Subject: eight-duct camera and relay drone, 25 a year

Hello,

We inspect bridges, masts and plant. We need an eight-duct camera and relay drone: an electric multirotor that looks at structures from close by and passes on our radio link where the site blocks it. We would take 25 a year.

It flies near walls and people, so nothing may reach the blades from the side. It travels in one piece in a box that measures 1,050 x 950 x 350 mm inside. One person carries it, so it may weigh 5.5 kg at take-off. Our chargers serve six-cell, 22.2 V packs. On one pack it must hover for 0.14 h and land with a fifth of the charge left.

The payload is our 0.1 kg zoom camera, 28 mm square and 59.5 mm long, with M2 threads in two sides. It must turn round and round without unwinding, and look from straight down to 25° above the horizon. Looking ahead, it must keep the picture level while the craft banks 30°. It should turn at 75°/s or faster, and nothing of the craft may stand in the picture straight ahead. The relay radio is a 37 mm square board with M3 holes on a 30.5 mm square.

Crews are not gentle. A hand will lean on any duct's rim with 20 N, and the camera's housing will be knocked sideways with 50 N. Landings come at up to 1.2 m/s, sometimes nose first or with drift, and should bend nothing. We fly in dry weather only.

On the ground, the crew must be able to arm the craft, and to cut off its battery without a tool, with their hands clear of the blades.

We expect a price in the middle of the market. Processes and suppliers are your choice.

Regards

---

**What the hover time asks**

I expect 4.8 kg at take-off, which is 47 N, or 5.9 N a rotor. In a 168 mm throat an open disc would ideally need 61 W for that, so 490 W for eight. Small propellers, motors and controllers lose much, and I allow 1,240 W.

The pack follows. A 10 Ah pack holds 222 Wh, and four fifths of that last 222 x 0.8 / 1,240 = 0.143 h. A 5 Ah pack of half the mass would lower the power to about 1,040 W but last only 5 minutes. A 20 Ah pack of twice the mass brings the craft to 5.9 kg, over the limit. So it is 10 Ah, 195 x 76 x 33 mm and 1,080 g.

**Eight ducts with an open front**

Each duct is 240 mm across its rim. A closed ring of eight would be about 890 mm across and fit the box, but leaves only 408 mm inside for a hull that needs 527 mm. It would also close off the camera's upward view. Two straight rows of four would fit too, at 984 mm long. I turn the last pair in behind the tail instead, which shortens the craft to 930 mm and gives that pair the shortest arms. The result is a horseshoe with 340 mm between the front rims. Neighbouring rims keep at least 8 mm apart.

The turret hangs under the nose, with its window ahead of the skids' tips. The battery sits behind the middle to balance it.

**Driving a propeller under its motor**

A 165 mm propeller runs nominally 1.5 mm inside the throat. The outrunner stands on a turned hub plate, and a 7075 adapter carries the propeller below it. Thrust presses the propeller against the adapter's flange, not against its nut.

At full speed, 18,700 rpm, a rotor gives 11.5 N and takes 0.16 N m, which is the motor's peak. Torque follows speed squared, so hover at 13,400 rpm takes 0.082 N m against 0.11 rated. Eight rotors lift 92 N, 1.95 times the weight. Each draws at most 150 / 8 = 19 A from a 30 A speed controller.

The duct is one hollow nylon piece with 0.85 mm skins, eight thin vanes and one 8 mm hollow vane. The phase wires run through that vane, the spigot and the arm, plug and all, so they don't hang outside. Ribs in hub and ring stiffen the motor's seat. I estimate its main whirl at 321 Hz, only just above the top speed of 312 Hz, so this needs a test. At 1,100 rpm/V the motor could outrun both on 22.2 V, so the speed controllers cap it at 312 Hz. If the measured whirl doesn't lie a safe gap above that, the cap goes down; a lower cap costs lift.

**Arms that carry a leaning hand**

The hand is worse than the thrust. On the far rim of a front duct, 20 N acts 414 mm from the outer clamp: 8.3 N m. The 20 x 0.8 mm 6061 tube has a section modulus of 223 mm³, so it sees 37 MPa, and about 110 MPa beside the peg's hole, against 275.

The arms end in slit clamps between two 1.2 mm aluminium decks, 24 mm apart. One plate of the same metal would be simpler, but bends far more: per millimetre of width the two sheets have 2 x 1.2 x 12.6² = 381 mm³ of stiffness, a 2.4 mm plate 1.2. The clamps and four webs between the decks carry the shear. The frame's first twist lies near 22 Hz by estimate, and the flight controller's tuning must respect that.

**Landing on two bent tubes**

The centre of gravity lies about 39 mm behind the front legs and 169 mm ahead of the rear ones, so the front pair takes 81% of a landing. I design for 300 N on each front cushion.

Legs fixed to the belly would put that into a 1.2 mm nylon skin. Instead each pair of legs is one 12 x 1 mm tube, bent into a hoop, that presses through rubber cushions on the lower deck. With a ground friction of 0.2 the bending at a cushion is 300 x (111 - 0.2 x 196.5) = 21.5 N m, or 245 MPa against 275. On slick ground the feet spread, and the tube yields at 217 N a cushion. The hoop is softer then, so the same landing pushes less hard; whether that stays under 217 N needs a test; if not, the hoops need a thicker wall.

The hoops are welded to 14 x 0.8 mm skids, with 4643 filler. As welded, 6061 keeps only about 110 MPa beside the seams, too little for a landing nose first. The gear is therefore solution-treated, quenched, straightened and aged back to T6 in one piece, before rubber and nylon go on.

**Keeping the camera level, all the way round**

Pan, tilt and roll each have the same hollow gimbal motor, driving directly. A roll arm outside the drum would need room between drum and cheeks, where there is 1 mm, so the roll motor sits inside, behind the camera. A twelve-way slip ring in the pan motor makes pan endless.

Pan needs most torque: about 0.6 kg at 50 mm is 0.0015 kg m², and reaching 90°/s in 0.1 s takes 0.024 N m of the 0.08 rated. The tilt motor's own bearings carry one side of the drum, and a hollow pin in a 10 x 19 x 5 bearing the other; the wires of camera and roll motor pass through the pin. Eight silicone balls, rated 100 g each, isolate the 0.6 kg turret. A 50 N knock pulls at the worst ball with about 30 N, which may unbutton it. Four loose pins on the damper ring therefore stop the damper plate after 0.8 mm, less than the 1.2 mm of sheet that a ball must slip through.

A 50 N knock bends one leg of the 2.5 mm 5052 fork. Its wire slot leaves 16 mm of width, so the stress is 50 x 58.5 / 16.7 = 175 MPa against about 190. A knock 30 mm lower gives 265 MPa on one leg. Past the pin's 0.7 mm float the other leg helps; its share has to be worked out, or the sheet made thicker.

**Making 25 a year**

Shells, ducts and turret covers are printed in PA12 powder. Even 200 ducts a year don't pay for a tool, and a closed ring with vanes would not leave a simple one. Powder must get out, so 18 windows open each ring below the blades. Carbon laminate would be lighter, but needs a mould for each shape, and 5.5 kg can be met without it. Decks, fork and cradle are cut by laser; the last two are then bent. Arms are sawn, clamps milled, and hub plates, adapters, tilt pin, damper pins, bearing housing and lens ring turned.

**Power, wires and stopping**

The power board carries eight speed controllers, a fuse for each, and the 5 V and 12 V converters. It lies between the decks over the belly's vents. The battery's QS8 plug, good for 110 A and 180 A peak against 56 and 150, goes in through the right side, and its outer end stays about 93 mm from the nearest rim. The arming button looks up through the canopy near the open front, about 120 mm from the nearest rim. The throttle lines pass only when both button and processor agree.

**Assembly and service**

Clamps and webs go on the lower deck, then the upper deck. Each duct comes with its arm and motor, slides into its clamps and is pegged from above. Power board, radios, tray, belly and landing gear follow. The turret is built and wired on the bench, then hung with four screws from above. For service, pull the plug, press two latches and lift off the canopy; the antenna's lead parts at a spring-pin connector.

**Check against the brief**

- Box: met, 930 x 820 x 298 mm in 1,050 x 950 x 350.
- Mass: met by estimate, against 5.5 kg. The pieces add up to about 4,650 g, and to 4.8 kg with cable and paint. That overruns my own budget of 4,060 g.
- Hover for 0.14 h with a fifth left: to be tested; the sum gives 0.143 h, with 2% to spare.
- 22.2 V pack, camera and radio: met, with 28 mm between the camera frame's arms and M3 standoffs on a 30.5 mm square.
- Camera: met for movement, with endless pan, tilt from 90° down to 30° up, and roll of ±35°. The view ahead is clear to about 40° off the lens's axis; the camera's widest field has to be asked for, and the lens ring opened if it is wider. The 75°/s is met by calculation, with drives set for 90°/s.
- Blades guarded at the side: met; the closed ring reaches 7 mm below the blades and 37 mm above. They are open from below, and from above between the vanes.
- 20 N on a rim: met for bending in arm and spigot, the latter at 20 x 233 / 391 = 12 MPa against 48. On the rim's side it also twists the arm by 20 x 0.114 = 2.3 N m, which the clamps must hold; that, the duct's ring and the joined frame are to be tested.
- 50 N knock: to be tested. The fork has little margin at the tilt axis and none below it, the pins have yet to show that they keep the damper balls buttoned, and I estimate 34 MPa in the belly against 48.
- Level landing at 1.2 m/s: to be tested.
- Landing nose first or with drift at 1.2 m/s: to be tested. I estimate up to 199 MPa beside the skid welds, against about 275 once the gear is back at T6. As welded it would keep about 110, and even 0.7 m/s gives 116 to 127. Sideways drift also drags one foot outward, and its hoop then yields at 275 x 87.8 / (111 + 39.3) = 161 N a cushion; the load there has to be calculated, and the tube thickened if it is higher.
- Dry weather: met; vents are open, and the rotor bearings have only shields.
- Arming with hands clear of the blades: met, from the open front.
- Cut-off: met as to the tool, since the plug is pulled by hand. From the side, though, the arm reaches over a duct that is open between its vanes, so keeping clear of the blades is missed. The plug must move to the open front; its longer leads eat into the hover's 2%, and their effect on the compass has to be tested.
- Price: not costed; parts and work have to be priced before release.

**Open points**

The model that follows still lacks this:

- Plug at the open front: holds up release. A seat for its socket, and a way for its leads past the flight controller, have to be worked out.

Release also waits until the whirl is measured and the speed cap lies a safe gap below it, and until the tests above are passed.

design.py (build123d, millimetres) builds the pieces and their assembly, and ends with product, the parts list, where each made piece names the folder of its shop programs. Its other words: bodies: what moves as one, the first standing still; joins: how the copies of a body hold; joints: a tree, each at 0 in the pose drawn; cables: drawn only; order: each copy with the way it comes from, and how far; show: about six seconds of the product at work; yearly: how many are made in a year; spec: the ratings, loads, sizes and flows of such a product; drives: what moves each axis; tools: tool points with their payload; balances: it walks, flies, swims or balances. Part 1 of 3:

FILE: design.py
"""Eight-duct camera and relay drone. The nose points to -x, the craft's right side is +y."""

import math

from build123d import *


UP = (Align.CENTER, Align.CENTER, Align.MIN)
DOWN = (Align.CENTER, Align.CENTER, Align.MAX)
SIDES = (-1, 1)  # left, right

# ---------------------------------------------------------------- layout
ARM_Z = 230  # the arms' level, where the two shells part
ROTORS = [(-358, 290, -41), (-110, 290, -71), (138, 290, -94), (332, 126, -146)]  # right side: x, y, heading of the arm toward the hull
PAN_X, TILT_Z = -204, 131  # where the turret's three axes meet
TILT_RANGE, ROLL_RANGE = (-90, 30), (-35, 35)

# ---------------------------------------------------------------- fasteners
BUTTON_HEAD = {2.5: (4.7, 1.4, 1.5), 3: (5.7, 1.65, 2)}  # ISO 7380: across, high, key
CLEAR = {2: 2.4, 2.5: 2.9, 3: 3.4}  # clearance holes
PITCH = {2: 0.4, 2.5: 0.45, 3: 0.5, 5: 0.8}
TAPPING_D, TAPPING_PILOT, TAPPING_CLEAR = 2.9, 2.3, 3.2
INSERT_L, INSERT_HOLE_L = 4, 5.5
CLINCH_HOLE, STANDOFF_L = 4.2, 6

# ---------------------------------------------------------------- duct: z from the arms' level, +x along the arm
RIM_R, RIM_ROLL, RIM_TOP = 120, 6, 21.5
BOWL = [(86, -32), (104, -9)]  # the bottom edge and a point on the flank
THROAT_R, THROAT_TOP, LIP_R = 84, -17, 18
DUCT_SKIN = 0.85
POWDER_WINDOWS, POWDER_ARC, POWDER_WINDOW_Z = 18, 16, (-30, -25)  # round the throat, below the blades: a jet clears the hollow ring through them
VANES, VANE_T, VANE_TIP_R = 9, 1, 110.5
VANE_ROOT, VANE_TIP = (-6, 18.5), (4, 20.3)  # lower and upper edge
# Ribs behind the vanes' roots and tips keep the hub's rocking above the rotor's top speed
HUB_RIBS, HUB_RIB_T, RING_RIB_T, RING_RIB_FOOT = [(19, VANE_ROOT[0]), (20, 15)], 1, 0.8, -14  # the first: inner radius and level
WIRE_VANE_T, WIRE_WAY_T, WIRE_VANE_FOOT = 8, 6.2, -4  # the hollow vane in line with the arm; the motor's plug passes through it
HUB_R, HUB_WALL, HUB_BOTTOM, HUB_FLANGE_R = 24.5, 0.9, -12, 27.25
HUB_SCREWS, HUB_SCREW_R, HUB_BOSS_D, HUB_BOSS_L = 3, 23.3, 6.4, 11
COLLAR_FROM, ARM_SEAT, COLLAR_WEB, COLLAR_WEB_FOOT = 101, 119, 10, -13  # the web ties the collar into the ring's skins
SPIGOT_D, SPIGOT_L, SPIGOT_BORE, SPIGOT_MOUTH, ARM_SCREW_AT, ARM_BOSS_TOP = 18, 30, 13.5, 15.5, 11, -3.1
PLATE_D, PLATE_T, PLATE_H, PLATE_TOP, PLATE_LIP_BORE, PLATE_EDGE = 58, 1.6, 4.5, 24, 55, 1.5
PLATE_CENTRE_D, VENT_R, VENT_D, LEAD_SLOT_L = 10, 12.8, 7, 12.5

# ---------------------------------------------------------------- rotor motor: z from its mounting face
MOTOR_D, MOTOR_BASE_H, MOTOR_RING_TOP, MOTOR_CAP_TOP, MOTOR_TIP = 36, 4, 18.5, 28, 39
MOTOR_COLLAR_D, MOTOR_COLLAR_TOP, MOTOR_CAP_HOLES = 8, 32, 6
MOTOR_CROSS = (19, 25)  # the usual M3 cross of a 35 mm outrunner
STATOR_D, STATOR_STACK, STATOR_SLOTS, MAGNETS, MOTOR_TUBE_D, MOTOR_TUBE_TOP = 28, 10, 12, 14, 14, 19
SHAFT_D, SHAFT_BELOW, SHAFT_FLAT = 5, 19, 0.5  # stiff enough to keep the overhung propeller's whirl above top speed
MOTOR_BEARING, MOTOR_CLIP = (5, 11, 4), (4, 9.3, 0.7)  # the clip is DIN 6799: groove, outside, thick
MOTOR_HOLES = [(Rot(0, 0, 45 + 90 * k) * Pos(MOTOR_CROSS[k % 2] / 2, 0)).position for k in range(4)]

# ---------------------------------------------------------------- propeller drive: z from the arms' level
ADAPTER_TOP, ADAPTER_COLLAR_D, ADAPTER_COLLAR_L, ADAPTER_SHANK_D, ADAPTER_BORE_L = 19.5, 12, 8, 8, 15
ADAPTER_TAPERS, ADAPTER_FLANGE_T, STUD_D, STUD_L, STUD_PLAIN, STUD_TAP_L, STUD_DRILL_L = (4, 4), 2.5, 5, 18, 5, 7, 9
STUD_TIP_D, STUD_TAPER_L, SPINNER_DRAW = 4, 2, 0.8  # the taper that centres the spinner, and the room left to draw it on
SET_SCREW_Z = ADAPTER_TOP - ADAPTER_COLLAR_L / 2
PROP_D, PROP_PITCH, PROP_BLADES, PROP_SEAT, PROP_HUB_D, PROP_HUB_H = 165, 114, 3, -17, 14, 7  # 6.5 x 4.5 inch
BLADE = [(5, 7, 3, 35), (25, 14, 2.2, None), (42, 20, 1.9, None), (62, 20, 1.5, None), (PROP_D / 2 - 0.3, 14, 1, None)]  # radius, chord, thickness, angle if not the pitch's
SPINNER_R, SPINNER_CENTRE, SPINNER_WALL = 26, -29, 0.9
SPINNER_TOP, SPINNER_WEB_H, SPINNER_FLOOR = -26.5, 4.5, 3

# ---------------------------------------------------------------- frame
ARM_D, ARM_WALL = 20, 0.8
ARM_LENGTHS = (292, 170, 156, 80)
CLAMPS_AT = [(300, 405), (250, 284), (238, 270), (161, 193)]  # from each rotor's axis
CLAMP_L, CLAMP_W, CLAMP_H, CLAMP_SLIT, CLAMP_SCREWS, CLAMP_HOLE, CLAMP_TAP_L = 31, 5, 12, 1.5, 25, 2.7, 5  # its height counts from the tube's axis
CLAMP_BORE, CLAMP_LEAD_IN = ARM_D + 0.05, 0.4
PEG_D, PEG_HOLE = 2, 2.2  # a screw in each outer clamp, whose tip enters the arm
ARM_BUSH_BORE, ARM_BUSH_L, ARM_BUSH_FLANGE = 13, 3, 1.2  # it keeps the phase leads off the arm's sawn end, and leads the arm into its clamps
DECK_T, DECK_CORNER, WINDOW_CORNER = 1.2, 5, 3
DECK_HALF = [(-147, 86), (-124, 111), (-110, 99), (-92, 71), (-60, 54), (-16, 64), (14, 63), (102, 63), (137, 57), (194, 52), (212, 25)]
UPPER_NOSE, LOWER_NOSE = [(-164, 21), (-147, 30)], [(-80, 44), (-118, 77), (-132, 65), (-147, 65)]  # a shelf for the radio; a fork round the belly's ribs
# The decks' windows, as in the right half; one that starts on the middle line runs on into the left half
UPPER_WINDOWS = [[(-132, 30), (-132, 80), (-127, 85), (-70, 35), (-76, 30)]]
LOWER_WINDOWS = [[(17, 54), (86, 54), (51.5, 7)], [(12, 0), (12, 46), (46, 0)], [(91, 0), (91, 46), (57, 0)]]
LEAD_SLOT, TRIM_WALL, TRIM_LEG = (-48, -20, 8), 0.7, 2  # from, to, half width; the harness passes the upper deck here, through an edge trim
LOWER_SLOTS = [(-52, -2, 9), (114, 160, 12)]  # along the middle
UPPER_SLOTS = [(-120, -68, 15), LEAD_SLOT, (0.7, 102.3, 55), (114, 160, 12), (188, 205, 12)]  # the power board drops through the third
BRACE_SCREWS, BRACE_T, BRACE_POST, BRACE_BAR, BRACE_TAP_L = 90, 4, 6, 2.5, 5  # the webs between the decks
BAY_X, BAY_BRACE_Y, ARM_BRACE_OFFSET = 51.5, 59, 13.5  # one stands on each side of the power board's bay, one beside each front arm
LOWER_DECK_Z, UPPER_DECK_Z = ARM_Z - CLAMP_H - DECK_T, ARM_Z + CLAMP_H
DECK_TOP = UPPER_DECK_Z + DECK_T

# ---------------------------------------------------------------- hull: x, half width, keel, crown, width of the shoulder
HULL_ROWS = [(-267, 6, 228, 232, 0), (-264, 16, 225, 237, 0), (-257, 28, 222, 246, 0), (-245, 39, 219, 260, 0), (-230, 48, 217, 274, 0),
             (-218, 53, 216, 283, 5), (-209, 56, 215, 288, 22), (-202, 58, 214, 291, 46), (-190, 61, 213, 295, 66), (-172, 64, 212, 297, 75),
             (-150, 67, 211, 298, 76), (-128, 69, 208, 297, 67), (-110, 70, 204, 295, 50), (-97, 71, 201, 293, 27), (-84, 72, 199, 292, 9),
             (-60, 72, 196, 289, 0), (-20, 73, 195, 287, 0), (60, 73, 195, 287, 0), (130, 70, 195, 289, 0), (180, 65, 198, 287, 0),
             (215, 58, 202, 280, 0), (235, 48, 206, 270, 0), (248, 35, 212, 257, 0), (256, 21, 220, 244, 0), (260, 7, 227, 234, 0)]
HULL_FULLNESS = 2.4  # 2 is an ellipse
SHOULDER = {-70: (0, -1), -60: (4, -3), -50: (14, -7), -40: (29, -12), -30: (49, -16), -20: (72, -16), -10: (92, -10),
            0: (100, 0), 10: (92, 4), 20: (65, 1), 30: (24, -6), 40: (3, -2)}  # at each angle round a section: outward and upward, in percent of its width
HULL_WALL = 1.2
BRIM_W, BRIM_H, ARM_PLAY = 5, 1.5, 1.6  # each shell's inward flange along the parting, and the play round the arms
FRAME_T, FRAME_Y, NOTCH_RIB_TOP = 2, 65.5, (44, 279)  # the frame and ribs round the right side's openings reach in to here
PILOTS = [(x, s * y) for x, y in ((-130, 132), (21, 68), (170, 61.5)) for s in SIDES]  # cones that set the canopy on the belly
PILOT_D, PILOT_TIP_D, PILOT_H, PILOT_PLAY, PILOT_PAD_D, PILOT_PAD_H = 5, 2.6, 2.5, 0.3, 8, 4
NOSE_LEDGE_X, HOOK_W, HOOK_T, HOOK_TOE, HOOK_FOOT = -258, 12, 2.5, 3, 226  # the canopy's nose hooks under a ledge of the belly
LATCH_X, LATCH_Y, LATCH_W, LATCH_T, LATCH_BARB, LATCH_PLAY, LATCH_TOP = 186, 56.8, 14, 1.4, 0.8, 0.3, 236.5  # two spring latches hold its tail; y is their outer face
LATCH_PAD, LATCH_PAD_Z, LATCH_PAD_GAP = (12, 7.7, 6), 223.5, 0.6  # a finger pushes each through a window of the belly
BELLY_SCREWS = [(x, s * y) for x, y in ((-139, 72), (-72, 24), (146, 46)) for s in SIDES] + [(203, 0)]
BELLY_BOSS_D, POST_FLOOR, POST_BORE, POST_HOLE = 9.4, 3.2, 6.8, 3.8
BEARER_TOP, BULKHEAD_T, RIB_T = 229, 2.4, 2  # they carry the turret's collar to the deck
VENTS_X, VENTS_Y, VENT_SLOT = (-11, 1, 13, 95, 107, 119), (-24, 0, 24), (18, 5)  # air for the speed controllers
COLLAR_R, COLLAR_WALL, COLLAR_BOTTOM, COLLAR_TOP = 46, 1.3, 206, 224
PUCK_X, PUCK_D, PUCK_H, PUCK_SEAT = 95, 48, 8, 284  # the satellite antenna
PUCK_LEAD_X, PUCK_LEAD_HOLE = 60, 3.2
CONTACT, CONTACT_Y, CONTACT_GAP = (18, 4.5, 6), -67.5, 0.6  # its lead ends in a spring-pin connector, so the canopy comes off free
CONTACT_LEAD = (CONTACT[2] + CONTACT_GAP) / 2

# ---------------------------------------------------------------- landing gear
SKID_Y, SKID_D, SKID_WALL, SKID_BEND_R = 137, 14, 0.8, 56
SKID_FRONT, SKID_REAR = (-140, 28, 21), (188, 12, 22)  # each bend's x, its angle, and the straight beyond it
TIP_L, PLUG_L, PLUG_SPIGOT = 14, 5, 12
LEGS_X, LEG_LEAN, LEG_D, LEG_WALL = (-44, 164), 21, 12, 1
HOOP_Z, HOOP_BEND_R = 196.5, 48  # each pair of legs is one bent tube, which runs across under the hull
WELD_VENT_D = 3  # under each foot: the hoop breathes through the skid while it is welded
CUSHION_Y, CUSHION_W, CUSHION_T, CUSHION_SQUEEZE, CUSHION_NOTCH = 26, 17, 10, 0.6, (7.5, 2.3)  # the notch clears a screw's head
STIRRUP_WALL, STIRRUP_LIP, STIRRUP_SCREWS, STIRRUP_L = 2.5, 1, 30, 39
HOOP_SLOT, STIRRUP_PLAY, GEAR_LIP_TOP = (112, 15), 1.5, 204  # the belly stays clear of the gear through its whole stroke; a lip stiffens its openings

# ---------------------------------------------------------------- battery and electronics
BATTERY, BATTERY_X, BATTERY_EDGE = (195, 76, 33), 81, 3
TRAY_Z, TRAY_T, TRAY_RIM, TRAY_LUG_T, TRAY_PLAY = 244.6, 1.2, 4.5, 2.5, 4
TRAY_KEEL, TRAY_RIBS, TRAY_RIB_H, TRAY_POCKET = (96, 4), (21, 41, 68), 3, 0.4  # keels and ribs hang into the bay; the keels' length and depth
TRAY_SCREWS = [(x, s * 46) for x in (-7, 166) for s in SIDES]
TRAY_WINDOWS, TRAY_FEET = [(2, 19), (43, 66), (70, 100), (112, 126)], (-10, 108, 170)  # along x: the windows' ends, and the ribs that lie on the deck
STRAPS_X, STRAP_W, STRAP_T = (31, 148), 16, 0.8
BATTERY_LEAD_D, BATTERY_LEADS_X, BATTERY_LEADS_Z = 6.5, BATTERY_X - BATTERY[0] / 2 + 12, 254  # they leave the canopy by a notch on the right
LEAD_NOTCH = (2 * BATTERY_LEAD_D + 4, BATTERY_LEADS_Z - ARM_Z + 5)  # wide and high
QS8, QS8_PLUG_L, QS8_NOSE_L, QS8_POLES, QS8_PLAY = (26.5, 22, 13.5), 36, 12, 13, 1.75  # the battery's connector, which is reached from outside on the right
QS8_PINS = [(s * x, y, hole) for x, y, hole in ((QS8_POLES / 2, -16, 5.2), (10, -4, 2)) for s in SIDES]  # poles and legs, from its mouth: x, y, hole
BOARD_T, BOARD_CORNER, BOARD_HOLE = 1.6, 3, 3.2
POWER_BOARD, POWER_HOLES = (100, 108), (92, 60)
POWER_Z = LOWER_DECK_Z + STANDOFF_L
QS8_Z = POWER_Z + BOARD_T + QS8[2] / 2
ESC, ESC_Y, ESCS_X = (13, 27, 6.5), 39.5, (-21, -35.5, 35.5, 21)  # x from the board's middle, for rotors 1 to 4
ESC_PINS = [(-3.5, 9, 2), (3.5, 9, 2), (-2, -5, 1), (2, -5, 1)]  # plus, minus, signal, telemetry: x, y, hole
MOTOR_PLUG, MOTOR_PLUG_NOSE, PLUG_GRIP = (11, 7, 5.5), (9, 5, 3.5), 0.04  # AMASS MR30
STACK, RADIO, RADIO_X = 30.5, 37, -143  # the first is the usual hole square of flight electronics
STACK_Z = UPPER_DECK_Z + STANDOFF_L
FLIGHT_BOARD, FLIGHT_HOLES, FLIGHT_X = 60, 45, -93  # it floats on four dampers
RECEIVER, RECEIVER_AT = (13, 26, 5), (-139.5, -38)
COMPASS, COMPASS_AT = (13, 18, 5), (-139.5, -66)  # far from the battery's leads
BUTTON_AT, BUTTON_LEAN = (-139.5, 53, 274.5), 43  # the arming button looks up through the canopy's right side, and is reached from the open front
BUTTON_PANEL, BUTTON_HOLE, BUTTON_WINDOW = 2, 12.2, 18
PEDESTAL_W, PEDESTAL_WALL, PEDESTAL_BOSS_L, PEDESTAL_SCREWS = 22, 1.5, 9.5, [(BUTTON_AT[0], y) for y in (48, 63)]

# ---------------------------------------------------------------- turret: from where its axes meet
DRUM_R, DRUM_HALF, DRUM_WALL, DRUM_SIDE_HOLE = 56, 43, 1.1, 42
DRUM_SCREWS, DRUM_BOSS_D, COVER_FLOOR, COVER_BORE = (76.6, 98), 7.5, 2.5, 5.2  # across and up
CHEEK_GAP, CHEEK_EDGE, CHEEK_FACE, CHEEK_FACE_R, CHEEK_SCREW_R, CHEEK_BORE = 1, 54, 70, 31, 47, 7.5
LENS_RING_D, LENS_FRONT, LENS_RING_L, LENS_RING_EDGE, LENS_SPIGOT_D, LENS_SPIGOT_L, LENS_PLAY = 44, -57, 7, 0.8, 35, 5, 0.5
LENS_STEPS = [(40, 2), (37, 4), (34, 6), (27, 9)]  # bore, down to this depth
WINDOW_D, WINDOW_T, WINDOW_SEAT_D = 30, 1.5, 30.1
NECK_R, NECK_BOTTOM, NECK_TOP, NECK_WALL = 51.5, 58, 77.5, 1.2
NECK_PAD, NECK_SCREWS = 2, [(0, s * 26) for s in SIDES]  # it is screwed on the fork
GIMBAL_D, GIMBAL_H, GIMBAL_BASE_H, GIMBAL_BELL_T, GIMBAL_BORE, GIMBAL_SCREW_R = 40, 20, 6, 3.5, 12.7, 14.5
GIMBAL_BEARING = (15, 21, 4)
GIMBAL_HOLES = [(Rot(0, 0, 45 + 90 * k) * Pos(GIMBAL_SCREW_R, 0)).position for k in range(4)]
SHEET_T, SHEET_R = 2.5, 2.5  # fork and cradle: one diameter of M2.5 thread
FORK_HALF, FORK_WEB, FORK_W, FORK_BOSS_R, FORK_BAR_W, FORK_CENTRE, FORK_SLOT = 45, 58.5, 24, 19, 9, 12.6, (8, 38, 38)  # the slot's width, start and end
TILT_PEG_R, STOP_SPARE, STOP_SLOT_W, STOP_PAD = 34, 2, 3.5, (8, 2.5)  # the pad round the slot: wide, thick
CRADLE_WEB, CRADLE_RIGHT, CRADLE_LEFT, CRADLE_HALF, CRADLE_EAR_Z, CRADLE_EAR_W = 40, FORK_HALF - GIMBAL_H, -36.5, 19, 22, 9
CRADLE_ACCESS_D, CRADLE_WINDOW = 4.5, (26, 0, 10)
GROMMET_HOLE, CRADLE_WIRES, FORK_WIRE = 5, [(-24, 0), (0, 0)], (0, -4.5)
TILT_BEARING, HOUSING_D, HOUSING_FLANGE_D, HOUSING_PILOT_D, HOUSING_PILOT_L, HOUSING_BORE = (10, 19, 5), 22.5, 35, 20, 1.8, 17  # bearing 6800
HOUSING_SEAT = TILT_BEARING[1] - 0.02  # a press fit against a shoulder
PIN_JOURNAL, PIN_FLOAT = TILT_BEARING[0] - 0.01, 0.7  # the pin slides in its bearing, which takes up the bends' scatter; the motor locates the drum
PIN_FLANGE_D, PIN_PILOT_D, PIN_BORE, PIN_SCREW_R, FLANGE_T = 25, 12.5, 7.5, 9.3, 2
CAMERA, CAMERA_BACK, CAMERA_LENS, CAMERA_SCREWS_X = (35, 28), 15, (26, 24.5), (-10, 6)
CAMERA_FRAME_T, CAMERA_ARM_W, ROLL_EAR_ANGLE = 2, 10, 45
SPACER_FLATS, SPACER_L, SPACER_STUD, SPACER_TAP_L, SPACER_HOLE = 4.5, 20, 3, 7, 5.8
GIMBAL_BOARD_R, GIMBAL_BOARD_FLAT, GIMBAL_BOARD_Z = 43, 36, 66
GIMBAL_BOARD_HOLES, GIMBAL_BOARD_HOLE = [(-37, 0), (29, -25), (29, 25)], 2.7
DAMPER_R, DAMPER_SPREAD, DAMPER_D, DAMPER_H, DAMPER_NECK = 35, 13, 12, 9, 6
DAMPER_PLATE_T, RING_R, RING_BORE, RING_SCREW_R = 1.5, 44.4, 54, 40.6
CATCH_R, CATCH_D, CATCH_HOLE, CATCH_PLAY, CATCH_HEAD = 38, 3.5, 4.9, 0.8, (6, 1.2)  # pins that stop the damper plate before a ball unbuttons; the head is across and high
SLIP_RING, SLIP_STUB, SLIP_RING_SUNK = (12.5, 19.5), (5, 6), 2.4  # capsule and stub, across and long; how deep the capsule lies in the pan motor
STUB_GROMMET = (8, 4.8, 11, 1.6)  # AN931-3-5: hole, bore, flange across and thick
NECK_FLOOR = FORK_WEB + SHEET_T
PAN_BELL = NECK_FLOOR + SPACER_L
PAN_BASE = PAN_BELL + GIMBAL_H
RING_Z = PAN_BASE - DAMPER_H - DECK_T
ROLL_BELL = CRADLE_WEB - GIMBAL_H
BEARING_Y = CRADLE_LEFT - FLANGE_T
DAMPERS = [(Rot(0, 0, 45 + 90 * k + s * DAMPER_SPREAD) * Pos(DAMPER_R, 0)).position for k in range(4) for s in SIDES]
RING_SCREWS = [(Rot(0, 0, 90 * k) * Pos(RING_SCREW_R, 0)).position for k in range(4)]
CATCH_PINS = [(Rot(0, 0, 45 + 90 * k) * Pos(CATCH_R, 0)).position for k in range(4)]

# Each rotor's place, left side first: +x points along its arm to the hull.
DUCTS = [Pos(x, s * y, ARM_Z) * Rot(0, 0, s * heading) for s in SIDES for x, y, heading in ROTORS]
SPIN = [-s * (-1) ** (k + 1) for s in SIDES for k in range(4)]  # 1: anticlockwise from above; neighbours and opposites differ
CLAMPS = [duct * Pos(at, 0, 0) for k, duct in enumerate(DUCTS) for at in CLAMPS_AT[k % 4]]
CLAMP_BOLTS = [(clamp * Pos(0, s * CLAMP_SCREWS / 2, 0)).position for clamp in CLAMPS for s in SIDES]
PEGS = CLAMPS[::2]
BRACES = [DUCTS[4 * k] * Pos(sum(CLAMPS_AT[0]) / 2, s * ARM_BRACE_OFFSET, 0) for k, s in enumerate(SIDES)] + [Pos(BAY_X, s * BAY_BRACE_Y, ARM_Z) for s in SIDES]
BRACE_BOLTS = [(brace * Pos(s * BRACE_SCREWS / 2, 0, 0)).position for brace in BRACES for s in SIDES]
CUSHIONS = [(x, s * CUSHION_Y) for x in LEGS_X for s in SIDES]
STIRRUP_BOLTS = [(x + s * STIRRUP_SCREWS / 2, y) for x, y in CUSHIONS for s in SIDES]
BUTTON = Pos(BUTTON_AT) * Rot(-BUTTON_LEAN, 0, 0)
TURRET = Pos(PAN_X, 0, TILT_Z)


def square(x, across, wide=None):
    """The four corners of a hole pattern about x on the middle line."""
    return [(x + a * across / 2, b * (wide or across) / 2) for a in SIDES for b in SIDES]


def facing(at, way):
    """A place whose z axis points along way."""
    return Plane(origin=at, z_dir=way).location


def turned(points, plane=Plane.XZ):
    """A half section for revolve, from (radius, height) corners."""
    with BuildSketch(plane) as section:
        with BuildLine():
            Polyline(*points, close=True)
        make_face()
    return section.sketch


# ================================================================ standard parts
def make_button_screw(d, length):
    across, high, key = BUTTON_HEAD[d]
    with BuildPart() as screw:
        revolve(turned([(0, -length), (0.38 * d, -length), (d / 2, 0.12 * d - length), (d / 2, 0), (across / 2, 0), (across / 2, 0.15 * high),
                        (0.43 * across, 0.5 * high), (0.24 * across, high), (0, high)]), Axis.Z)
        with BuildSketch(Plane.XY.offset(high)):
            RegularPolygon(key / 2, 6, major_radius=False)
        extrude(amount=-0.6 * high, mode=Mode.SUBTRACT)
    return screw.part


def make_cap_screw():
    with BuildPart() as screw:
        revolve(turned([(0, -5), (0.76, -5), (1, -4.76), (1, 0), (1.9, 0), (1.9, 1.8), (1.7, 2), (0, 2)]), Axis.Z)
        with BuildSketch(Plane.XY.offset(2)):
            RegularPolygon(0.75, 6, major_radius=False)
        extrude(amount=-1.1, mode=Mode.SUBTRACT)
    return screw.part


def make_tapping_screw(length):
    with BuildPart() as screw:
        revolve(turned([(0, -length), (0.3, -length), (TAPPING_D / 2, 2.3 - length), (TAPPING_D / 2, 0), (2.75, 0), (2.75, 1.4), (1.8, 2.4), (0, 2.4)]), Axis.Z)
        with BuildSketch(Plane.XY.offset(2.4)):
            Rectangle(2.8, 0.6)
            Rectangle(0.6, 2.8)
        extrude(amount=-1.3, mode=Mode.SUBTRACT)
    return screw.part


def make_set_screw():
    with BuildPart() as screw:
        Cylinder(1.5, 4, align=DOWN)
        chamfer(screw.edges().sort_by(Axis.Z)[0], 0.35)
        with BuildSketch():
            RegularPolygon(0.75, 6, major_radius=False)
        extrude(amount=-1.6, mode=Mode.SUBTRACT)
    return screw.part


def make_lock_nut():
    d, flats, steel, high = 5, 8, 4.7, 6.2
    with BuildPart() as nut:
        with BuildSketch():
            RegularPolygon(flats / 2, 6, major_radius=False)
        extrude(amount=steel)
        with Locations((0, 0, steel)):
            Cone(0.47 * flats, 0.4 * flats, high - steel, align=UP)
        Cylinder(d / 2, high, align=UP, mode=Mode.SUBTRACT)
    return nut.part


def make_sleeve(outside, bore, length, align=UP):
    with BuildPart() as sleeve:
        Cylinder(outside / 2, length, align=align)
        Cylinder(bore / 2, length, align=align, mode=Mode.SUBTRACT)
    return sleeve.part


def make_clinch_nut():
    with BuildPart() as nut:
        revolve(turned([(1.5, -0.9), (CLINCH_HOLE / 2, -0.9), (CLINCH_HOLE / 2, 0), (3.15, 0), (3.15, 1.5), (1.5, 1.5)]), Axis.Z)
    return nut.part


# ================================================================ rotor units
def duct_section(inset=0.0):
    """The ring's outline: bowl, rolled rim, inlet cone, lip and throat; with an inset, the room inside."""
    roll = Vector(RIM_R - RIM_ROLL, RIM_TOP - RIM_ROLL)
    outer, top, inner = (roll + Vector(RIM_ROLL - inset, 0).rotate(Axis.Z, angle) for angle in (-32, 90, 146))
    foot, flank = (Vector(p) + Vector(inset, 0).rotate(Axis.Z, angle) for p, angle in zip(BOWL, (100, 142)))
    throat = THROAT_R + inset
    with BuildSketch(Plane.XZ) as section:
        with BuildLine():
            ThreePointArc(foot + (0, 0.6 * inset), flank, outer)
            ThreePointArc(outer, top, inner)
            FilletPolyline(inner, (throat, THROAT_TOP - 0.4 * inset), (throat, foot.Y + 0.6 * inset), radius=LIP_R - inset)
            Line((throat, foot.Y + 0.6 * inset), foot + (0, 0.6 * inset))
        make_face()
    return section.sketch


def wire_vane(thick, root, inset):
    """The hollow vane's outside or, with an inset, the way through it."""
    with BuildPart() as vane:
        with BuildSketch(Plane.XZ):
            Polygon((root, inset + WIRE_VANE_FOOT), (103 - inset, inset - 9), (112 - 2 * inset, 4), (112 - 4 * inset, 20 - inset), (root, VANE_ROOT[1] - inset), align=None)
        extrude(amount=thick / 2, both=True)
        fillet(vane.edges().sort_by(SortBy.LENGTH)[-4:], thick / 2 - 0.2)
    return vane.part


def make_duct():
    seat = PLATE_TOP - PLATE_T
    with BuildPart() as vane:
        for radius, (low, high) in ((HUB_R - HUB_WALL / 2, VANE_ROOT), (VANE_TIP_R, VANE_TIP)):
            with BuildSketch(Plane.YZ.offset(radius)):
                with Locations((0, (low + high) / 2)):
                    SlotOverall(high - low, VANE_T, rotation=90)
        loft()
    with BuildPart() as room:
        revolve(duct_section(DUCT_SKIN), Axis.Z)
        with Locations((COLLAR_FROM, 0, COLLAR_WEB_FOOT)):
            Box(RIM_R / 2, COLLAR_WEB, RIM_R / 2, align=UP, mode=Mode.SUBTRACT)
        with Locations((0, 0, RING_RIB_FOOT)), PolarLocations(COLLAR_FROM, VANES - 1, 360 / VANES, 360 - 360 / VANES):
            Box(RIM_R / 2, RING_RIB_T, RIM_R / 2, align=UP, mode=Mode.SUBTRACT)
    low, high = POWDER_WINDOW_Z
    with BuildPart() as window:
        revolve(turned([(THROAT_R - 1, low), (THROAT_R + 1.3, low), (THROAT_R + 1.3, high), (THROAT_R - 1, high)]), Axis.Z, POWDER_ARC)
    with BuildPart() as duct:
        revolve(duct_section(), Axis.Z)
        with PolarLocations(0, VANES - 1, 360 / VANES, 360 - 360 / VANES):
            add(vane.part)
        add(room.part, mode=Mode.SUBTRACT)
        # hub, with the flange that centres the hub plate
        revolve(turned([(HUB_R - HUB_WALL, HUB_BOTTOM), (HUB_R, HUB_BOTTOM), (HUB_R, 16), (HUB_FLANGE_R, 19), (HUB_FLANGE_R, seat - 0.5), (HUB_FLANGE_R - 0.5, seat),
                        (HUB_FLANGE_R - 1.5, seat), (HUB_FLANGE_R - 1.5, 19), (HUB_R - HUB_WALL, 16.4)]), Axis.Z)
        for radius, level in HUB_RIBS:
            with Locations((0, 0, level)):
                add(make_sleeve(2 * HUB_R - HUB_WALL, 2 * radius, HUB_RIB_T))
        with Locations((0, 0, seat)), PolarLocations(HUB_SCREW_R, HUB_SCREWS, 60):
            Cylinder(HUB_BOSS_D / 2, HUB_BOSS_L, align=DOWN)
            Cylinder(TAPPING_PILOT / 2, HUB_BOSS_L, align=DOWN, mode=Mode.SUBTRACT)
        # hollow vane, collar and the spigot that is bonded into the arm
        add(wire_vane(WIRE_VANE_T, HUB_R - 0.8, 0))
        end = ARM_SEAT + SPIGOT_L
        revolve(turned([(COLLAR_FROM, 0), (COLLAR_FROM, ARM_D / 2), (ARM_SEAT, ARM_D / 2), (ARM_SEAT, SPIGOT_D / 2), (end - 0.4, SPIGOT_D / 2), (end, SPIGOT_D / 2 - 0.4), (end, 0)], Plane.XY), Axis.X)
        revolve(turned([(COLLAR_FROM + 1, 0), (COLLAR_FROM + 1, SPIGOT_BORE / 2), (ARM_SEAT + 4, SPIGOT_BORE / 2), (end, SPIGOT_MOUTH / 2), (end, 0)], Plane.XY), Axis.X, mode=Mode.SUBTRACT)
        add(wire_vane(WIRE_WAY_T, HUB_R - 6, 1), mode=Mode.SUBTRACT)
        with Locations((ARM_SEAT + ARM_SCREW_AT, 0, ARM_BOSS_TOP)):
            Cylinder(HUB_BOSS_D / 2, 5, align=DOWN)
            Cylinder(TAPPING_PILOT / 2, ARM_D / 2, align=DOWN, mode=Mode.SUBTRACT)
        with PolarLocations(0, POWDER_WINDOWS, (360 / POWDER_WINDOWS - POWDER_ARC) / 2):
            add(window.part, mode=Mode.SUBTRACT)
    return duct.part


def make_hub_plate():
    """The motor stands on z = 0."""
    with BuildPart() as plate:
        Cylinder(PLATE_D / 2, PLATE_H, align=DOWN)
        fillet(plate.edges().sort_by(Axis.Z)[-1], PLATE_EDGE)
        with Locations((0, 0, -PLATE_T)):
            Cylinder(PLATE_LIP_BORE / 2, PLATE_H, align=DOWN, mode=Mode.SUBTRACT)
        Hole(PLATE_CENTRE_D / 2)
        with PolarLocations(VENT_R, 4):
            Hole(VENT_D / 2)
        with BuildSketch():  # the motor's plug passes here
            with Locations((VENT_R, 0)):
                SlotOverall(LEAD_SLOT_L, VENT_D, rotation=90)
        extrude(amount=-PLATE_T, mode=Mode.SUBTRACT)
        with Locations(*MOTOR_HOLES):
            Hole(CLEAR[3] / 2)
        with PolarLocations(HUB_SCREW_R, HUB_SCREWS, 60):
            Hole(TAPPING_CLEAR / 2)
    return plate.part


def make_motor_base():
    bore, outside, wide = MOTOR_BEARING
    with BuildPart() as base:
        Cylinder(MOTOR_D / 2 - 0.3, MOTOR_BASE_H, align=UP)
        with PolarLocations(VENT_R, 4):
            Hole(VENT_D / 2)
        with Locations(*MOTOR_HOLES):
            Hole(1.5)
        Cylinder(MOTOR_TUBE_D / 2, MOTOR_TUBE_TOP, align=UP)
        Hole(outside / 2 - 1)
        with Locations((0, 0, 0), (0, 0, MOTOR_TUBE_TOP - wide)):
            Cylinder(outside / 2, wide, align=UP, mode=Mode.SUBTRACT)
    return base.part


def make_windings(outside, bore, low, high, stack):
    """A stator of twelve wound teeth."""
    with BuildPart() as stator:
        with Locations((0, 0, (low + high) / 2)):
            Cylinder(outside / 2, stack)
            Cylinder(outside / 2 - 1, high - low)
            Cylinder(bore / 2, high, mode=Mode.SUBTRACT)
            with PolarLocations(outside / 2, STATOR_SLOTS, 15):
                Box(0.7 * (outside - bore), 1.2, high, mode=Mode.SUBTRACT)
    return stator.part


def make_motor_ring():
    """The steel ring with its magnets."""
    with BuildPart() as ring:
        with BuildSketch(Plane.XY.offset(MOTOR_BASE_H + 0.5)):
            Circle(MOTOR_D / 2)
            RegularPolygon(STATOR_D / 2 + 0.3, MAGNETS, major_radius=False, mode=Mode.SUBTRACT)
        extrude(amount=MOTOR_RING_TOP - MOTOR_BASE_H - 0.5)
    return ring.part


def make_motor_cap():
    rim, brim = MOTOR_D / 2 + 0.5, MOTOR_RING_TOP + 2.5
    with BuildPart() as cap:
        with BuildSketch(Plane.XZ):
            with BuildLine():
                Polyline((MOTOR_COLLAR_D / 2 + 3, MOTOR_CAP_TOP), (MOTOR_COLLAR_D / 2, MOTOR_CAP_TOP + 0.5), (MOTOR_COLLAR_D / 2, MOTOR_COLLAR_TOP - 0.5),
                         (MOTOR_COLLAR_D / 2 - 0.5, MOTOR_COLLAR_TOP), (SHAFT_D / 2, MOTOR_COLLAR_TOP), (SHAFT_D / 2, MOTOR_TUBE_TOP + 0.2), (SHAFT_D / 2 + 1, MOTOR_TUBE_TOP + 0.2),
                         (MOTOR_COLLAR_D / 2 + 1, MOTOR_CAP_TOP - 2), (rim - 3, brim - 1), (rim - 3, MOTOR_RING_TOP), (rim, MOTOR_RING_TOP), (rim, brim))
                RadiusArc((rim, brim), (MOTOR_COLLAR_D / 2 + 3, MOTOR_CAP_TOP), -MOTOR_D)
            make_face()
        revolve(axis=Axis.Z)
        with PolarLocations(11.8, MOTOR_CAP_HOLES):
            Hole(3.5)
    return cap.part


def make_motor_shaft():
    with BuildPart() as shaft:
        with Locations((0, 0, -SHAFT_BELOW)):
            Cylinder(SHAFT_D / 2, SHAFT_BELOW + MOTOR_TIP, align=UP)
        chamfer(shaft.edges().filter_by(GeomType.CIRCLE), 0.3)
        add(make_sleeve(SHAFT_D + 1, MOTOR_CLIP[0], MOTOR_CLIP[2] + 0.1, DOWN), mode=Mode.SUBTRACT)
        with Locations((SHAFT_D - SHAFT_FLAT, 0, -SHAFT_BELOW)):
            Box(SHAFT_D, SHAFT_D, SHAFT_BELOW - 5, align=UP, mode=Mode.SUBTRACT)
    return shaft.part


def make_motor_clip():
    groove, outside, thick = MOTOR_CLIP
    with BuildPart() as clip:
        with BuildSketch(Plane.XY.offset(-thick - 0.1)):
            Circle(outside / 2)
            Circle(groove / 2, mode=Mode.SUBTRACT)
            Polygon((0, 0), (5.5, -outside / 2), (5.5, outside / 2), align=None, mode=Mode.SUBTRACT)
        extrude(amount=thick)
    return clip.part


def make_prop_adapter():
    end = PROP_SEAT - STUD_L
    with BuildPart() as adapter:
        revolve(turned([(0, ADAPTER_TOP), (ADAPTER_COLLAR_D / 2 - 0.3, ADAPTER_TOP), (ADAPTER_COLLAR_D / 2, ADAPTER_TOP - 0.3), (ADAPTER_COLLAR_D / 2, ADAPTER_TOP - ADAPTER_COLLAR_L),
                        (ADAPTER_SHANK_D / 2, ADAPTER_TOP - ADAPTER_COLLAR_L - ADAPTER_TAPERS[1]), (ADAPTER_SHANK_D / 2, PROP_SEAT + ADAPTER_FLANGE_T + ADAPTER_TAPERS[0]),
                        (ADAPTER_COLLAR_D / 2, PROP_SEAT + ADAPTER_FLANGE_T), (ADAPTER_COLLAR_D / 2, PROP_SEAT), (STUD_D / 2, PROP_SEAT), (STUD_D / 2, end + STUD_TAPER_L), (STUD_TIP_D / 2, end), (0, end)]), Axis.Z)
        with Locations((0, 0, ADAPTER_TOP)):
            CounterSinkHole(SHAFT_D / 2 + 0.01, SHAFT_D / 2 + 0.3, ADAPTER_BORE_L, 90)
        with Locations((0, 0, end)):
            Cylinder(1.25, STUD_TAP_L, align=UP, mode=Mode.SUBTRACT)
            Cylinder((2.5 - PITCH[2.5]) / 2, STUD_DRILL_L, align=UP, mode=Mode.SUBTRACT)
        with Locations((0, 0, SET_SCREW_Z)):
            Cylinder(1.5, ADAPTER_COLLAR_D, rotation=(0, 90, 0), align=UP, mode=Mode.SUBTRACT)
    return adapter.part


def make_propeller_cw():
    """Its hub hangs from z = 0."""
    with BuildPart() as blade:
        for radius, chord, thick, angle in BLADE:
            with BuildSketch(Plane.YZ.offset(radius)):
                with Locations((0, -PROP_HUB_H / 2)):
                    Ellipse(chord / 2, thick / 2, rotation=-(angle or math.degrees(math.atan(PROP_PITCH / (2 * math.pi * radius)))))
        loft()
    with BuildPart() as propeller:
        Cylinder(PROP_HUB_D / 2, PROP_HUB_H, align=DOWN)
        with PolarLocations(0, PROP_BLADES):
            add(blade.part)
        Hole(STUD_D / 2 + 0.03)
    return propeller.part


def make_propeller_ccw():
    return mirror(make_propeller_cw(), Plane.XZ)


def make_spinner():
    """Its screw draws it onto the stud's taper, so it runs true each time it is refitted; it is balanced on that taper. It ends under the blades, so its rim is a closed hoop."""
    end, tip, slope = PROP_SEAT - STUD_L, SPINNER_CENTRE - SPINNER_R, (STUD_D - STUD_TIP_D) / 2 / STUD_TAPER_L
    with BuildPart() as spinner:
        with BuildSketch(Plane.XZ):
            with BuildLine():
                for inset in (0, SPINNER_WALL):
                    RadiusArc((0, tip + inset), (SPINNER_R - inset, SPINNER_CENTRE), inset - SPINNER_R)
                    Line((SPINNER_R - inset, SPINNER_CENTRE), (SPINNER_R - inset, SPINNER_TOP))
                Line((0, tip), (0, tip + SPINNER_WALL))
                Line((SPINNER_R, SPINNER_TOP), (SPINNER_R - SPINNER_WALL, SPINNER_TOP))
            make_face()
        revolve(axis=Axis.Z)
        with Locations((0, 0, tip + 0.6)):
            Cylinder(3.8, end + STUD_TAPER_L - tip - 0.6, align=UP)
        # three webs centre the rim on the boss
        for k in range(PROP_BLADES):
            with BuildSketch(Plane.XZ.rotated((0, 0, (k + 0.5) * 360 / PROP_BLADES))):
                Polygon((3.3, end - SPINNER_FLOOR), (SPINNER_R - 0.6, SPINNER_TOP - SPINNER_WEB_H), (SPINNER_R - 0.6, SPINNER_TOP - 0.5), (3.3, end - SPINNER_FLOOR + SPINNER_WEB_H), align=None)
            extrude(amount=SPINNER_WALL / 2, both=True)
        with Locations((0, 0, end + STUD_TAPER_L)):
            Cone(STUD_TIP_D / 2 - SPINNER_DRAW * slope, STUD_D / 2, STUD_TAPER_L + SPINNER_DRAW, align=DOWN, mode=Mode.SUBTRACT)
        with Locations((0, 0, end - SPINNER_FLOOR)):
            Cylinder(COVER_BORE / 2, SPINNER_R, align=DOWN, mode=Mode.SUBTRACT)
        Hole(CLEAR[2.5] / 2, 2 * SPINNER_R)
    return spinner.part


# ================================================================ frame
def make_arm(k):
    """From the duct's collar along +x; the peg's hole sets its reach and keeps the rotor upright."""
    with BuildPart() as arm:
        with BuildSketch(Plane.YZ):
            Circle(ARM_D / 2)
            Circle(ARM_D / 2 - ARM_WALL, mode=Mode.SUBTRACT)
        extrude(amount=ARM_LENGTHS[k])
        with Locations((ARM_SCREW_AT, 0, 0)):
            Cylinder(TAPPING_CLEAR / 2, ARM_D, align=DOWN, mode=Mode.SUBTRACT)
        with Locations((CLAMPS_AT[k][0] - ARM_SEAT, 0, 0)):
            Cylinder(PEG_HOLE / 2, ARM_D, align=UP, mode=Mode.SUBTRACT)
    return arm.part


def make_front_arm():
    return make_arm(0)


def make_second_arm():
    return make_arm(1)


def make_third_arm():
    return make_arm(2)


def make_rear_arm():
    return make_arm(3)


def make_arm_bush():
    """Its flange lies on z = 0, on the arm's inner end."""
    spigot = ARM_D / 2 - ARM_WALL - 0.2
    with BuildPart() as bush:
        revolve(turned([(ARM_BUSH_BORE / 2, -ARM_BUSH_L), (spigot - 0.4, -ARM_BUSH_L), (spigot, 0.4 - ARM_BUSH_L), (spigot, 0), (ARM_D / 2 - 0.3, 0), (ARM_D / 2 - 1, ARM_BUSH_FLANGE), (ARM_BUSH_BORE / 2, ARM_BUSH_FLANGE)]), Axis.Z)
        fillet(bush.edges().filter_by(GeomType.CIRCLE).sort_by(SortBy.RADIUS)[:2], 1)
    return bush.part


def make_arm_clamp():
    """A slit ring round a tube on the x axis. Both decks are screwed to it; the upper screw on its +y side draws the slit shut."""
    with BuildPart() as clamp:
        Box(CLAMP_W, CLAMP_L, 2 * CLAMP_H)
        Cylinder(CLAMP_BORE / 2, CLAMP_W, rotation=(0, 90, 0), mode=Mode.SUBTRACT)
        chamfer(clamp.edges().filter_by(GeomType.CIRCLE), CLAMP_LEAD_IN)
        with Locations((0, CLAMP_L / 2, 0)):
            Box(CLAMP_W, CLAMP_L, CLAMP_SLIT, mode=Mode.SUBTRACT)
        with GridLocations(0, CLAMP_SCREWS, 1, 2):
            Cylinder((2.5 - PITCH[2.5]) / 2, 2 * CLAMP_H, mode=Mode.SUBTRACT)
        with Locations(*[facing((0, -CLAMP_SCREWS / 2, s * CLAMP_H), (0, 0, s)) for s in SIDES]):
            Hole(1.25, CLAMP_TAP_L)
        with Locations((0, CLAMP_SCREWS / 2, 0)):
            Cylinder(CLAMP_HOLE / 2, CLAMP_H, align=UP, mode=Mode.SUBTRACT)
            Cylinder(1.25, CLAMP_H, align=DOWN, mode=Mode.SUBTRACT)
        Cylinder(PEG_D / 2, CLAMP_H, align=UP, mode=Mode.SUBTRACT)
    return clamp.part


def brace_outline():
    """Two posts as high as the clamps, and a cross between them."""
    slant = math.degrees(math.atan((2 * CLAMP_H - BRACE_POST) / BRACE_SCREWS))
    with BuildSketch() as outline:
        for s in SIDES:
            Rectangle(BRACE_SCREWS + BRACE_BAR, BRACE_BAR, rotation=s * slant)
        with GridLocations(BRACE_SCREWS, 0, 2, 1):
            Rectangle(BRACE_POST, 2 * CLAMP_H)
        fillet([v for v in outline.vertices() if abs(v.X) < BRACE_SCREWS / 2 and abs(v.Y) < CLAMP_H - 0.1], 0.8)
    return outline.sketch


def plug_brace_outline():
    """A frame whose middle window the battery's plug passes."""
    opening, high = QS8[0] + 2 * QS8_PLAY, 2 * (CLAMP_H - BRACE_BAR)
    side = (BRACE_SCREWS - BRACE_POST - opening) / 2 - BRACE_BAR
    with BuildSketch() as outline:
        Rectangle(BRACE_SCREWS + BRACE_POST, 2 * CLAMP_H)
        RectangleRounded(opening, high, 2, mode=Mode.SUBTRACT)
        with GridLocations(opening + side + 2 * BRACE_BAR, 0, 2, 1):
            RectangleRounded(side, high, 4, mode=Mode.SUBTRACT)
    return outline.sketch


def brace(outline):
    """It lies flat on z = 0; the decks meet the posts' ends."""
    with BuildPart() as web:
        extrude(outline, BRACE_T)
        with Locations(*[facing((x, y, BRACE_T / 2), (0, y, 0)) for x, y in square(0, BRACE_SCREWS, 2 * CLAMP_H)]):
            Hole(1, BRACE_TAP_L)
            Hole((2 - PITCH[2]) / 2, BRACE_TAP_L + 1.5)
    return web.part


def make_deck_brace():
    return brace(brace_outline())


def make_plug_brace():
    return brace(plug_brace_outline())


def both_halves(corners):
    """An outline from its right half. A corner on the middle line stays only where the outline turns there."""
    ring = corners + [(x, -y) for x, y in corners[::-1] if y]
    return [b for a, b, c in zip(ring[-1:] + ring, ring, ring[1:] + ring) if not a[0] == b[0] == c[0]]


def deck(half, windows, slots, holes):
    """A deck with its windows and slots, the clamps' and braces' holes, and further holes as (places, diameter)."""
    with BuildPart() as plate:
        with BuildSketch():
            with BuildLine():
                FilletPolyline(*both_halves(half), radius=DECK_CORNER, close=True)
            make_face()
            for corners in windows:
                for outline in [[(x, s * y) for x, y in corners] for s in SIDES] if corners[0][1] else [both_halves(corners)]:
                    with BuildLine():
                        FilletPolyline(*outline, radius=WINDOW_CORNER, close=True)
                    make_face(mode=Mode.SUBTRACT)
            for start, end, wide in slots:
                with Locations(((start + end) / 2, 0)):
                    RectangleRounded(end - start, 2 * wide, WINDOW_CORNER, mode=Mode.SUBTRACT)
            for places, d in ((CLAMP_BOLTS, CLEAR[2.5]), (BRACE_BOLTS, CLEAR[2]), *holes):
                for x, y, *_ in places:
                    with Locations((x, y)):
                        Circle(d / 2, mode=Mode.SUBTRACT)
        extrude(amount=DECK_T)
    return plate.part


POWER_POSTS, RADIO_POSTS, FLIGHT_DAMPERS = square(BAY_X, *POWER_HOLES), square(RADIO_X, STACK), square(FLIGHT_X, FLIGHT_HOLES)
LOWER_NUTS = BELLY_SCREWS + STIRRUP_BOLTS
LOWER_HARDWARE, UPPER_HARDWARE = LOWER_NUTS + POWER_POSTS, TRAY_SCREWS + RADIO_POSTS


def make_lower_deck():
    return deck(LOWER_NOSE + DECK_HALF, LOWER_WINDOWS, LOWER_SLOTS, [(LOWER_HARDWARE, CLINCH_HOLE)])


def make_upper_deck():
    return deck(UPPER_NOSE + DECK_HALF, UPPER_WINDOWS, UPPER_SLOTS,
                [(UPPER_HARDWARE, CLINCH_HOLE), ([peg.position for peg in PEGS], CLEAR[2]), (FLIGHT_DAMPERS, DAMPER_NECK), (PEDESTAL_SCREWS, TAPPING_CLEAR)])


def make_edge_trim():
    """A rubber channel laid round the harness's slot; the deck lies on z = 0."""
    start, end, half = LEAD_SLOT
    with BuildPart() as trim:
        with BuildSketch(Plane.XY.offset(-TRIM_WALL)):
            with Locations(((start + end) / 2, 0)):
                RectangleRounded(end - start + 2 * TRIM_LEG, 2 * (half + TRIM_LEG), WINDOW_CORNER + TRIM_LEG)
                RectangleRounded(end - start - 2 * TRIM_WALL, 2 * (half - TRIM_WALL), WINDOW_CORNER - TRIM_WALL, mode=Mode.SUBTRACT)
        extrude(amount=DECK_T + 2 * TRIM_WALL)
        with BuildSketch():
            with Locations(((start + end) / 2, 0)):
                Rectangle(end - start + 3 * TRIM_LEG, 2 * half + 3 * TRIM_LEG)
                RectangleRounded(end - start, 2 * half, WINDOW_CORNER, mode=Mode.SUBTRACT)
        extrude(amount=DECK_T, mode=Mode.SUBTRACT)
    return trim.part

# ================================================================ hull
def even(rows, count=72):
    """Rows at even steps, on curves that pass through the given ones and never overshoot them."""
    steps = [math.hypot(b[0] - a[0], max(abs(v - u) for u, v in zip(a[1:], b[1:]))) for a, b in zip(rows, rows[1:])]
    rates = [[(v - u) / h for u, v in zip(a, b)] for a, b, h in zip(rows, rows[1:], steps)]
    slopes = [rates[0], *([2 * p * q / (p + q) if p * q > 0 else 0 for p, q in zip(a, b)] for a, b in zip(rates, rates[1:])), rates[-1]]
    out = []
    for i in range(count):
        s, k = i * sum(steps) / (count - 1), 0
        while k < len(steps) - 1 and s > steps[k]:
            s, k = s - steps[k], k + 1
        t, h = s / steps[k], steps[k]
        out.append([(1 + 2 * t) * (1 - t) ** 2 * a + t * (1 - t) ** 2 * h * p + t * t * (3 - 2 * t) * b + t * t * (t - 1) * h * q
                    for a, b, p, q in zip(rows[k], rows[k + 1], slopes[k], slopes[k + 1])])
    return out


def hull_outline(x, half, keel, crown, shoulder):
    """Points round one section, from the keel up the right side and down the left."""
    side = []
    for angle in range(-90, 91, 10):
        c, s = math.cos(math.radians(angle)), math.sin(math.radians(angle))
        r = (abs(c) ** HULL_FULLNESS + abs(s) ** HULL_FULLNESS) ** (-1 / HULL_FULLNESS)
        out, up = SHOULDER.get(angle, (0, 0))
        side.append(Vector(x, half * c * r + shoulder * out / 100, ARM_Z + (crown - ARM_Z if s > 0 else ARM_Z - keel) * s * r + shoulder * up / 100))
    return side + [Vector(p.X, -p.Y, p.Z) for p in side[-2:0:-1]]


def hull_section(ring, keep):
    """Two mirrored splines, which start in the half that isn't kept."""
    half = len(ring) // 2
    if keep == Keep.BOTTOM:
        ring = ring[half:] + ring[:half]
    side = Edge.make_spline(ring[:half + 1], [(ring[1] - ring[-1]) / 2, (ring[half + 1] - ring[half - 1]) / 2], parameters=list(range(half + 1)), scale=False)
    return Wire([side, side.mirror(Plane.XZ)])


def hull(keep, wall=0.0):
    """Nose, humps, shoulders and tail as one loft; with a wall, the room inside."""
    rings = [hull_outline(*row) for row in even(HULL_ROWS)]
    if wall:
        rings = [[p - (ring[(k + 1) % len(ring)] - ring[k - 1]).cross(aft[k] - fore[k]).normalized() * wall for k, p in enumerate(ring)]
                 for fore, ring, aft in zip(rings, rings[1:], rings[2:])]
        for end in (0, -1):
            rings[end] = [Vector(rings[end][0].X, p.Y, p.Z) for p in rings[end]]
    return Solid.make_loft([hull_section(ring, keep) for ring in rings])


def hull_flanges():
    """The band along the parting that stiffens both shells' edges."""
    edge = [Vector(x, half + shoulder) for x, half, _, _, shoulder in even(HULL_ROWS, 36)]
    inner = [p + (aft - fore).normalized().rotate(Axis.Z, -90) * BRIM_W for fore, p, aft in zip(edge, edge[1:], edge[2:])]
    with BuildPart() as band:
        with BuildSketch(Plane.XY.offset(ARM_Z)):
            Rectangle(600, 320)
            with BuildLine():
                Spline(*inner, *[Vector(p.X, -p.Y) for p in inner[::-1]], periodic=True)
            make_face(mode=Mode.SUBTRACT)
        extrude(amount=BRIM_H, both=True)
    return band.part


def plug_opening(grow=0.0):
    """The way for the battery's plug through the right side, sketched on the plane y = 0."""
    with BuildSketch(Plane.XZ) as opening:
        with Locations((BAY_X, QS8_Z)):
            RectangleRounded(QS8[0] + 2 * (QS8_PLAY + grow), QS8[2] + 2 * (QS8_PLAY + grow), 2 + grow)
    return opening.sketch


def hull_openings():
    """What both shells give way to along their parting: the arms, the battery's plug, and the halves of the antenna's connector."""
    arms = [duct * Solid.make_cylinder((ARM_D + ARM_PLAY) / 2, CLAMPS_AT[k % 4][0] - COLLAR_FROM, Plane.YZ.offset(COLLAR_FROM)) for k, duct in enumerate(DUCTS)]
    length, wide, high = CONTACT
    with BuildPart() as seats:
        extrude(Pos(0, BAY_BRACE_Y) * plug_opening(), -QS8_PLUG_L)
        with BuildSketch(Plane.XY.offset(ARM_Z)):
            with Locations((PUCK_LEAD_X, CONTACT_Y)):
                SlotOverall(length + 0.4, wide + 0.4)
        extrude(amount=high + CONTACT_GAP / 2, both=True)
    return arms + seats.solids()


def hull_room(keep):
    """The room inside the hull, less the flanges, the pads along the parting, and the frame that leads them round the plug."""
    length, wide, high = CONTACT
    with BuildPart() as room:
        add(hull(keep, HULL_WALL))
        add(hull_flanges(), mode=Mode.SUBTRACT)
        extrude(Pos(0, FRAME_Y) * plug_opening(FRAME_T), -QS8_PLUG_L, mode=Mode.SUBTRACT)
        with Locations(*[(x, y, ARM_Z) for x, y in PILOTS]):
            Cylinder(PILOT_PAD_D / 2, 2 * PILOT_PAD_H, mode=Mode.SUBTRACT)
        with Locations((PUCK_LEAD_X, CONTACT_Y - wide / 2, ARM_Z)):
            Box(length + 2 * HULL_WALL + 0.4, 2 * (wide + HULL_WALL + 0.2), 2 * (high + HULL_WALL) + CONTACT_GAP, mode=Mode.SUBTRACT)
    return room.part


def make_canopy():
    heel, under = NOSE_LEDGE_X + 2 * LATCH_PLAY, ARM_Z - BRIM_H - LATCH_PLAY
    with BuildPart() as room:
        add(hull_room(Keep.TOP))
        with Locations((PUCK_X, 0, PUCK_SEAT - HULL_WALL)):
            Cylinder(PUCK_D / 2 + 1.5, 20, align=UP, mode=Mode.SUBTRACT)
        # a rib on each side of the leads' notch, the hook's root, and the ledges that the latches catch
        for s in SIDES:
            with BuildSketch(Plane.YZ.offset(BATTERY_LEADS_X + s * (LEAD_NOTCH[0] + FRAME_T) / 2)):
                Polygon((FRAME_Y, ARM_Z), (BATTERY[1], ARM_Z), (BATTERY[1], NOTCH_RIB_TOP[1]), NOTCH_RIB_TOP, (FRAME_Y, DECK_TOP), align=None)
            extrude(amount=FRAME_T / 2, both=True, mode=Mode.SUBTRACT)
        with Locations((heel + HOOK_T, 0, ARM_Z)):
            Box(20, HOOK_W, 20, align=(Align.MAX, Align.CENTER, Align.CENTER), mode=Mode.SUBTRACT)
        with Locations((LATCH_X, 0, ARM_Z)), GridLocations(0, 2 * (LATCH_Y + LATCH_PLAY + 10), 1, 2):
            Box(LATCH_W + 4, 20, 2 * BRIM_H, mode=Mode.SUBTRACT)
    with BuildPart() as canopy:
        add(hull(Keep.TOP))
        split(bisect_by=Plane.XY.offset(ARM_Z), keep=Keep.TOP)
        add(room.part, mode=Mode.SUBTRACT)
        add(hull_openings(), mode=Mode.SUBTRACT)
        with Locations(*[(x, y, ARM_Z) for x, y in PILOTS]):
            Cone(PILOT_TIP_D / 2, PILOT_D / 2, PILOT_H, align=DOWN)
        with BuildSketch(Plane.XZ):
            Polygon((heel, ARM_Z), (heel, under), (heel - HOOK_TOE, under - 1), (heel - HOOK_TOE, HOOK_FOOT), (heel + HOOK_T, HOOK_FOOT), (heel + HOOK_T, ARM_Z), align=None)
        extrude(amount=HOOK_W / 2, both=True)
        with Locations((PUCK_X, 0, PUCK_SEAT)):
            Cylinder(PUCK_D / 2 + 0.25, 20, align=UP, mode=Mode.SUBTRACT)
        with Locations(facing((PUCK_LEAD_X, CONTACT_Y, ARM_Z + CONTACT_LEAD), (0, -1, 0))):
            Cylinder(PUCK_LEAD_HOLE / 2, 20, align=UP, mode=Mode.SUBTRACT)
        # the notch for the battery's leads, and the arming button's window
        with BuildSketch(Plane.XZ):
            with Locations((BATTERY_LEADS_X, ARM_Z)):
                RectangleRounded(LEAD_NOTCH[0], 2 * LEAD_NOTCH[1], 4)
        extrude(amount=-2 * BATTERY[1], mode=Mode.SUBTRACT)
        with Locations(BUTTON):
            Cylinder(BUTTON_WINDOW / 2, 10, align=UP, mode=Mode.SUBTRACT)
    return canopy.part


def latch():
    """The right one, above its foot: an upright leaf with its barb and push pad."""
    back, catch, barb = LATCH_Y - LATCH_T, ARM_Z + BRIM_H + LATCH_PLAY, LATCH_Y + LATCH_PLAY + LATCH_BARB
    with BuildPart() as leaf:
        with BuildSketch(Plane.YZ.offset(LATCH_X)):
            Polygon((back, LOWER_DECK_Z), (LATCH_Y, LOWER_DECK_Z), (LATCH_Y, catch), (barb, catch), (barb, catch + 0.8), (LATCH_Y - 0.5, LATCH_TOP), (back, LATCH_TOP), align=None)
        extrude(amount=LATCH_W / 2, both=True)
        with Locations((LATCH_X, LATCH_Y + LATCH_PAD[1] / 2, LATCH_PAD_Z)):
            Box(*LATCH_PAD)
    return leaf.part


def turret_bearers():
    """A bulkhead between the belly's front screws, and two ribs that run over it from the turret's collar to the next screws."""
    (front_x, front_y), (next_x, next_y) = BELLY_SCREWS[1], BELLY_SCREWS[3]
    start, low = Vector(PAN_X, COLLAR_R - COLLAR_WALL), LOWER_DECK_Z - 1
    run = Vector(next_x, next_y) - start
    with BuildPart() as bearers:
        with BuildSketch(Plane(start, x_dir=run, z_dir=run.cross(Vector(0, 0, 1)))):
            Polygon((0, HOOP_Z), (run.length, HOOP_Z), (run.length, low), (run.length - 12, low), (front_x - PAN_X, BEARER_TOP), (0, COLLAR_TOP), align=None)
        extrude(amount=RIB_T / 2, both=True)
        mirror(about=Plane.XZ)
        with BuildSketch(Plane.YZ.offset(front_x)):
            half = [(front_y, HOOP_Z), (front_y, low), (front_y - 9, low), (front_y - 22, BEARER_TOP)]
            Polygon(*half, *[(-y, z) for y, z in half[::-1]], align=None)
        extrude(amount=BULKHEAD_T / 2, both=True)
    return bearers.part
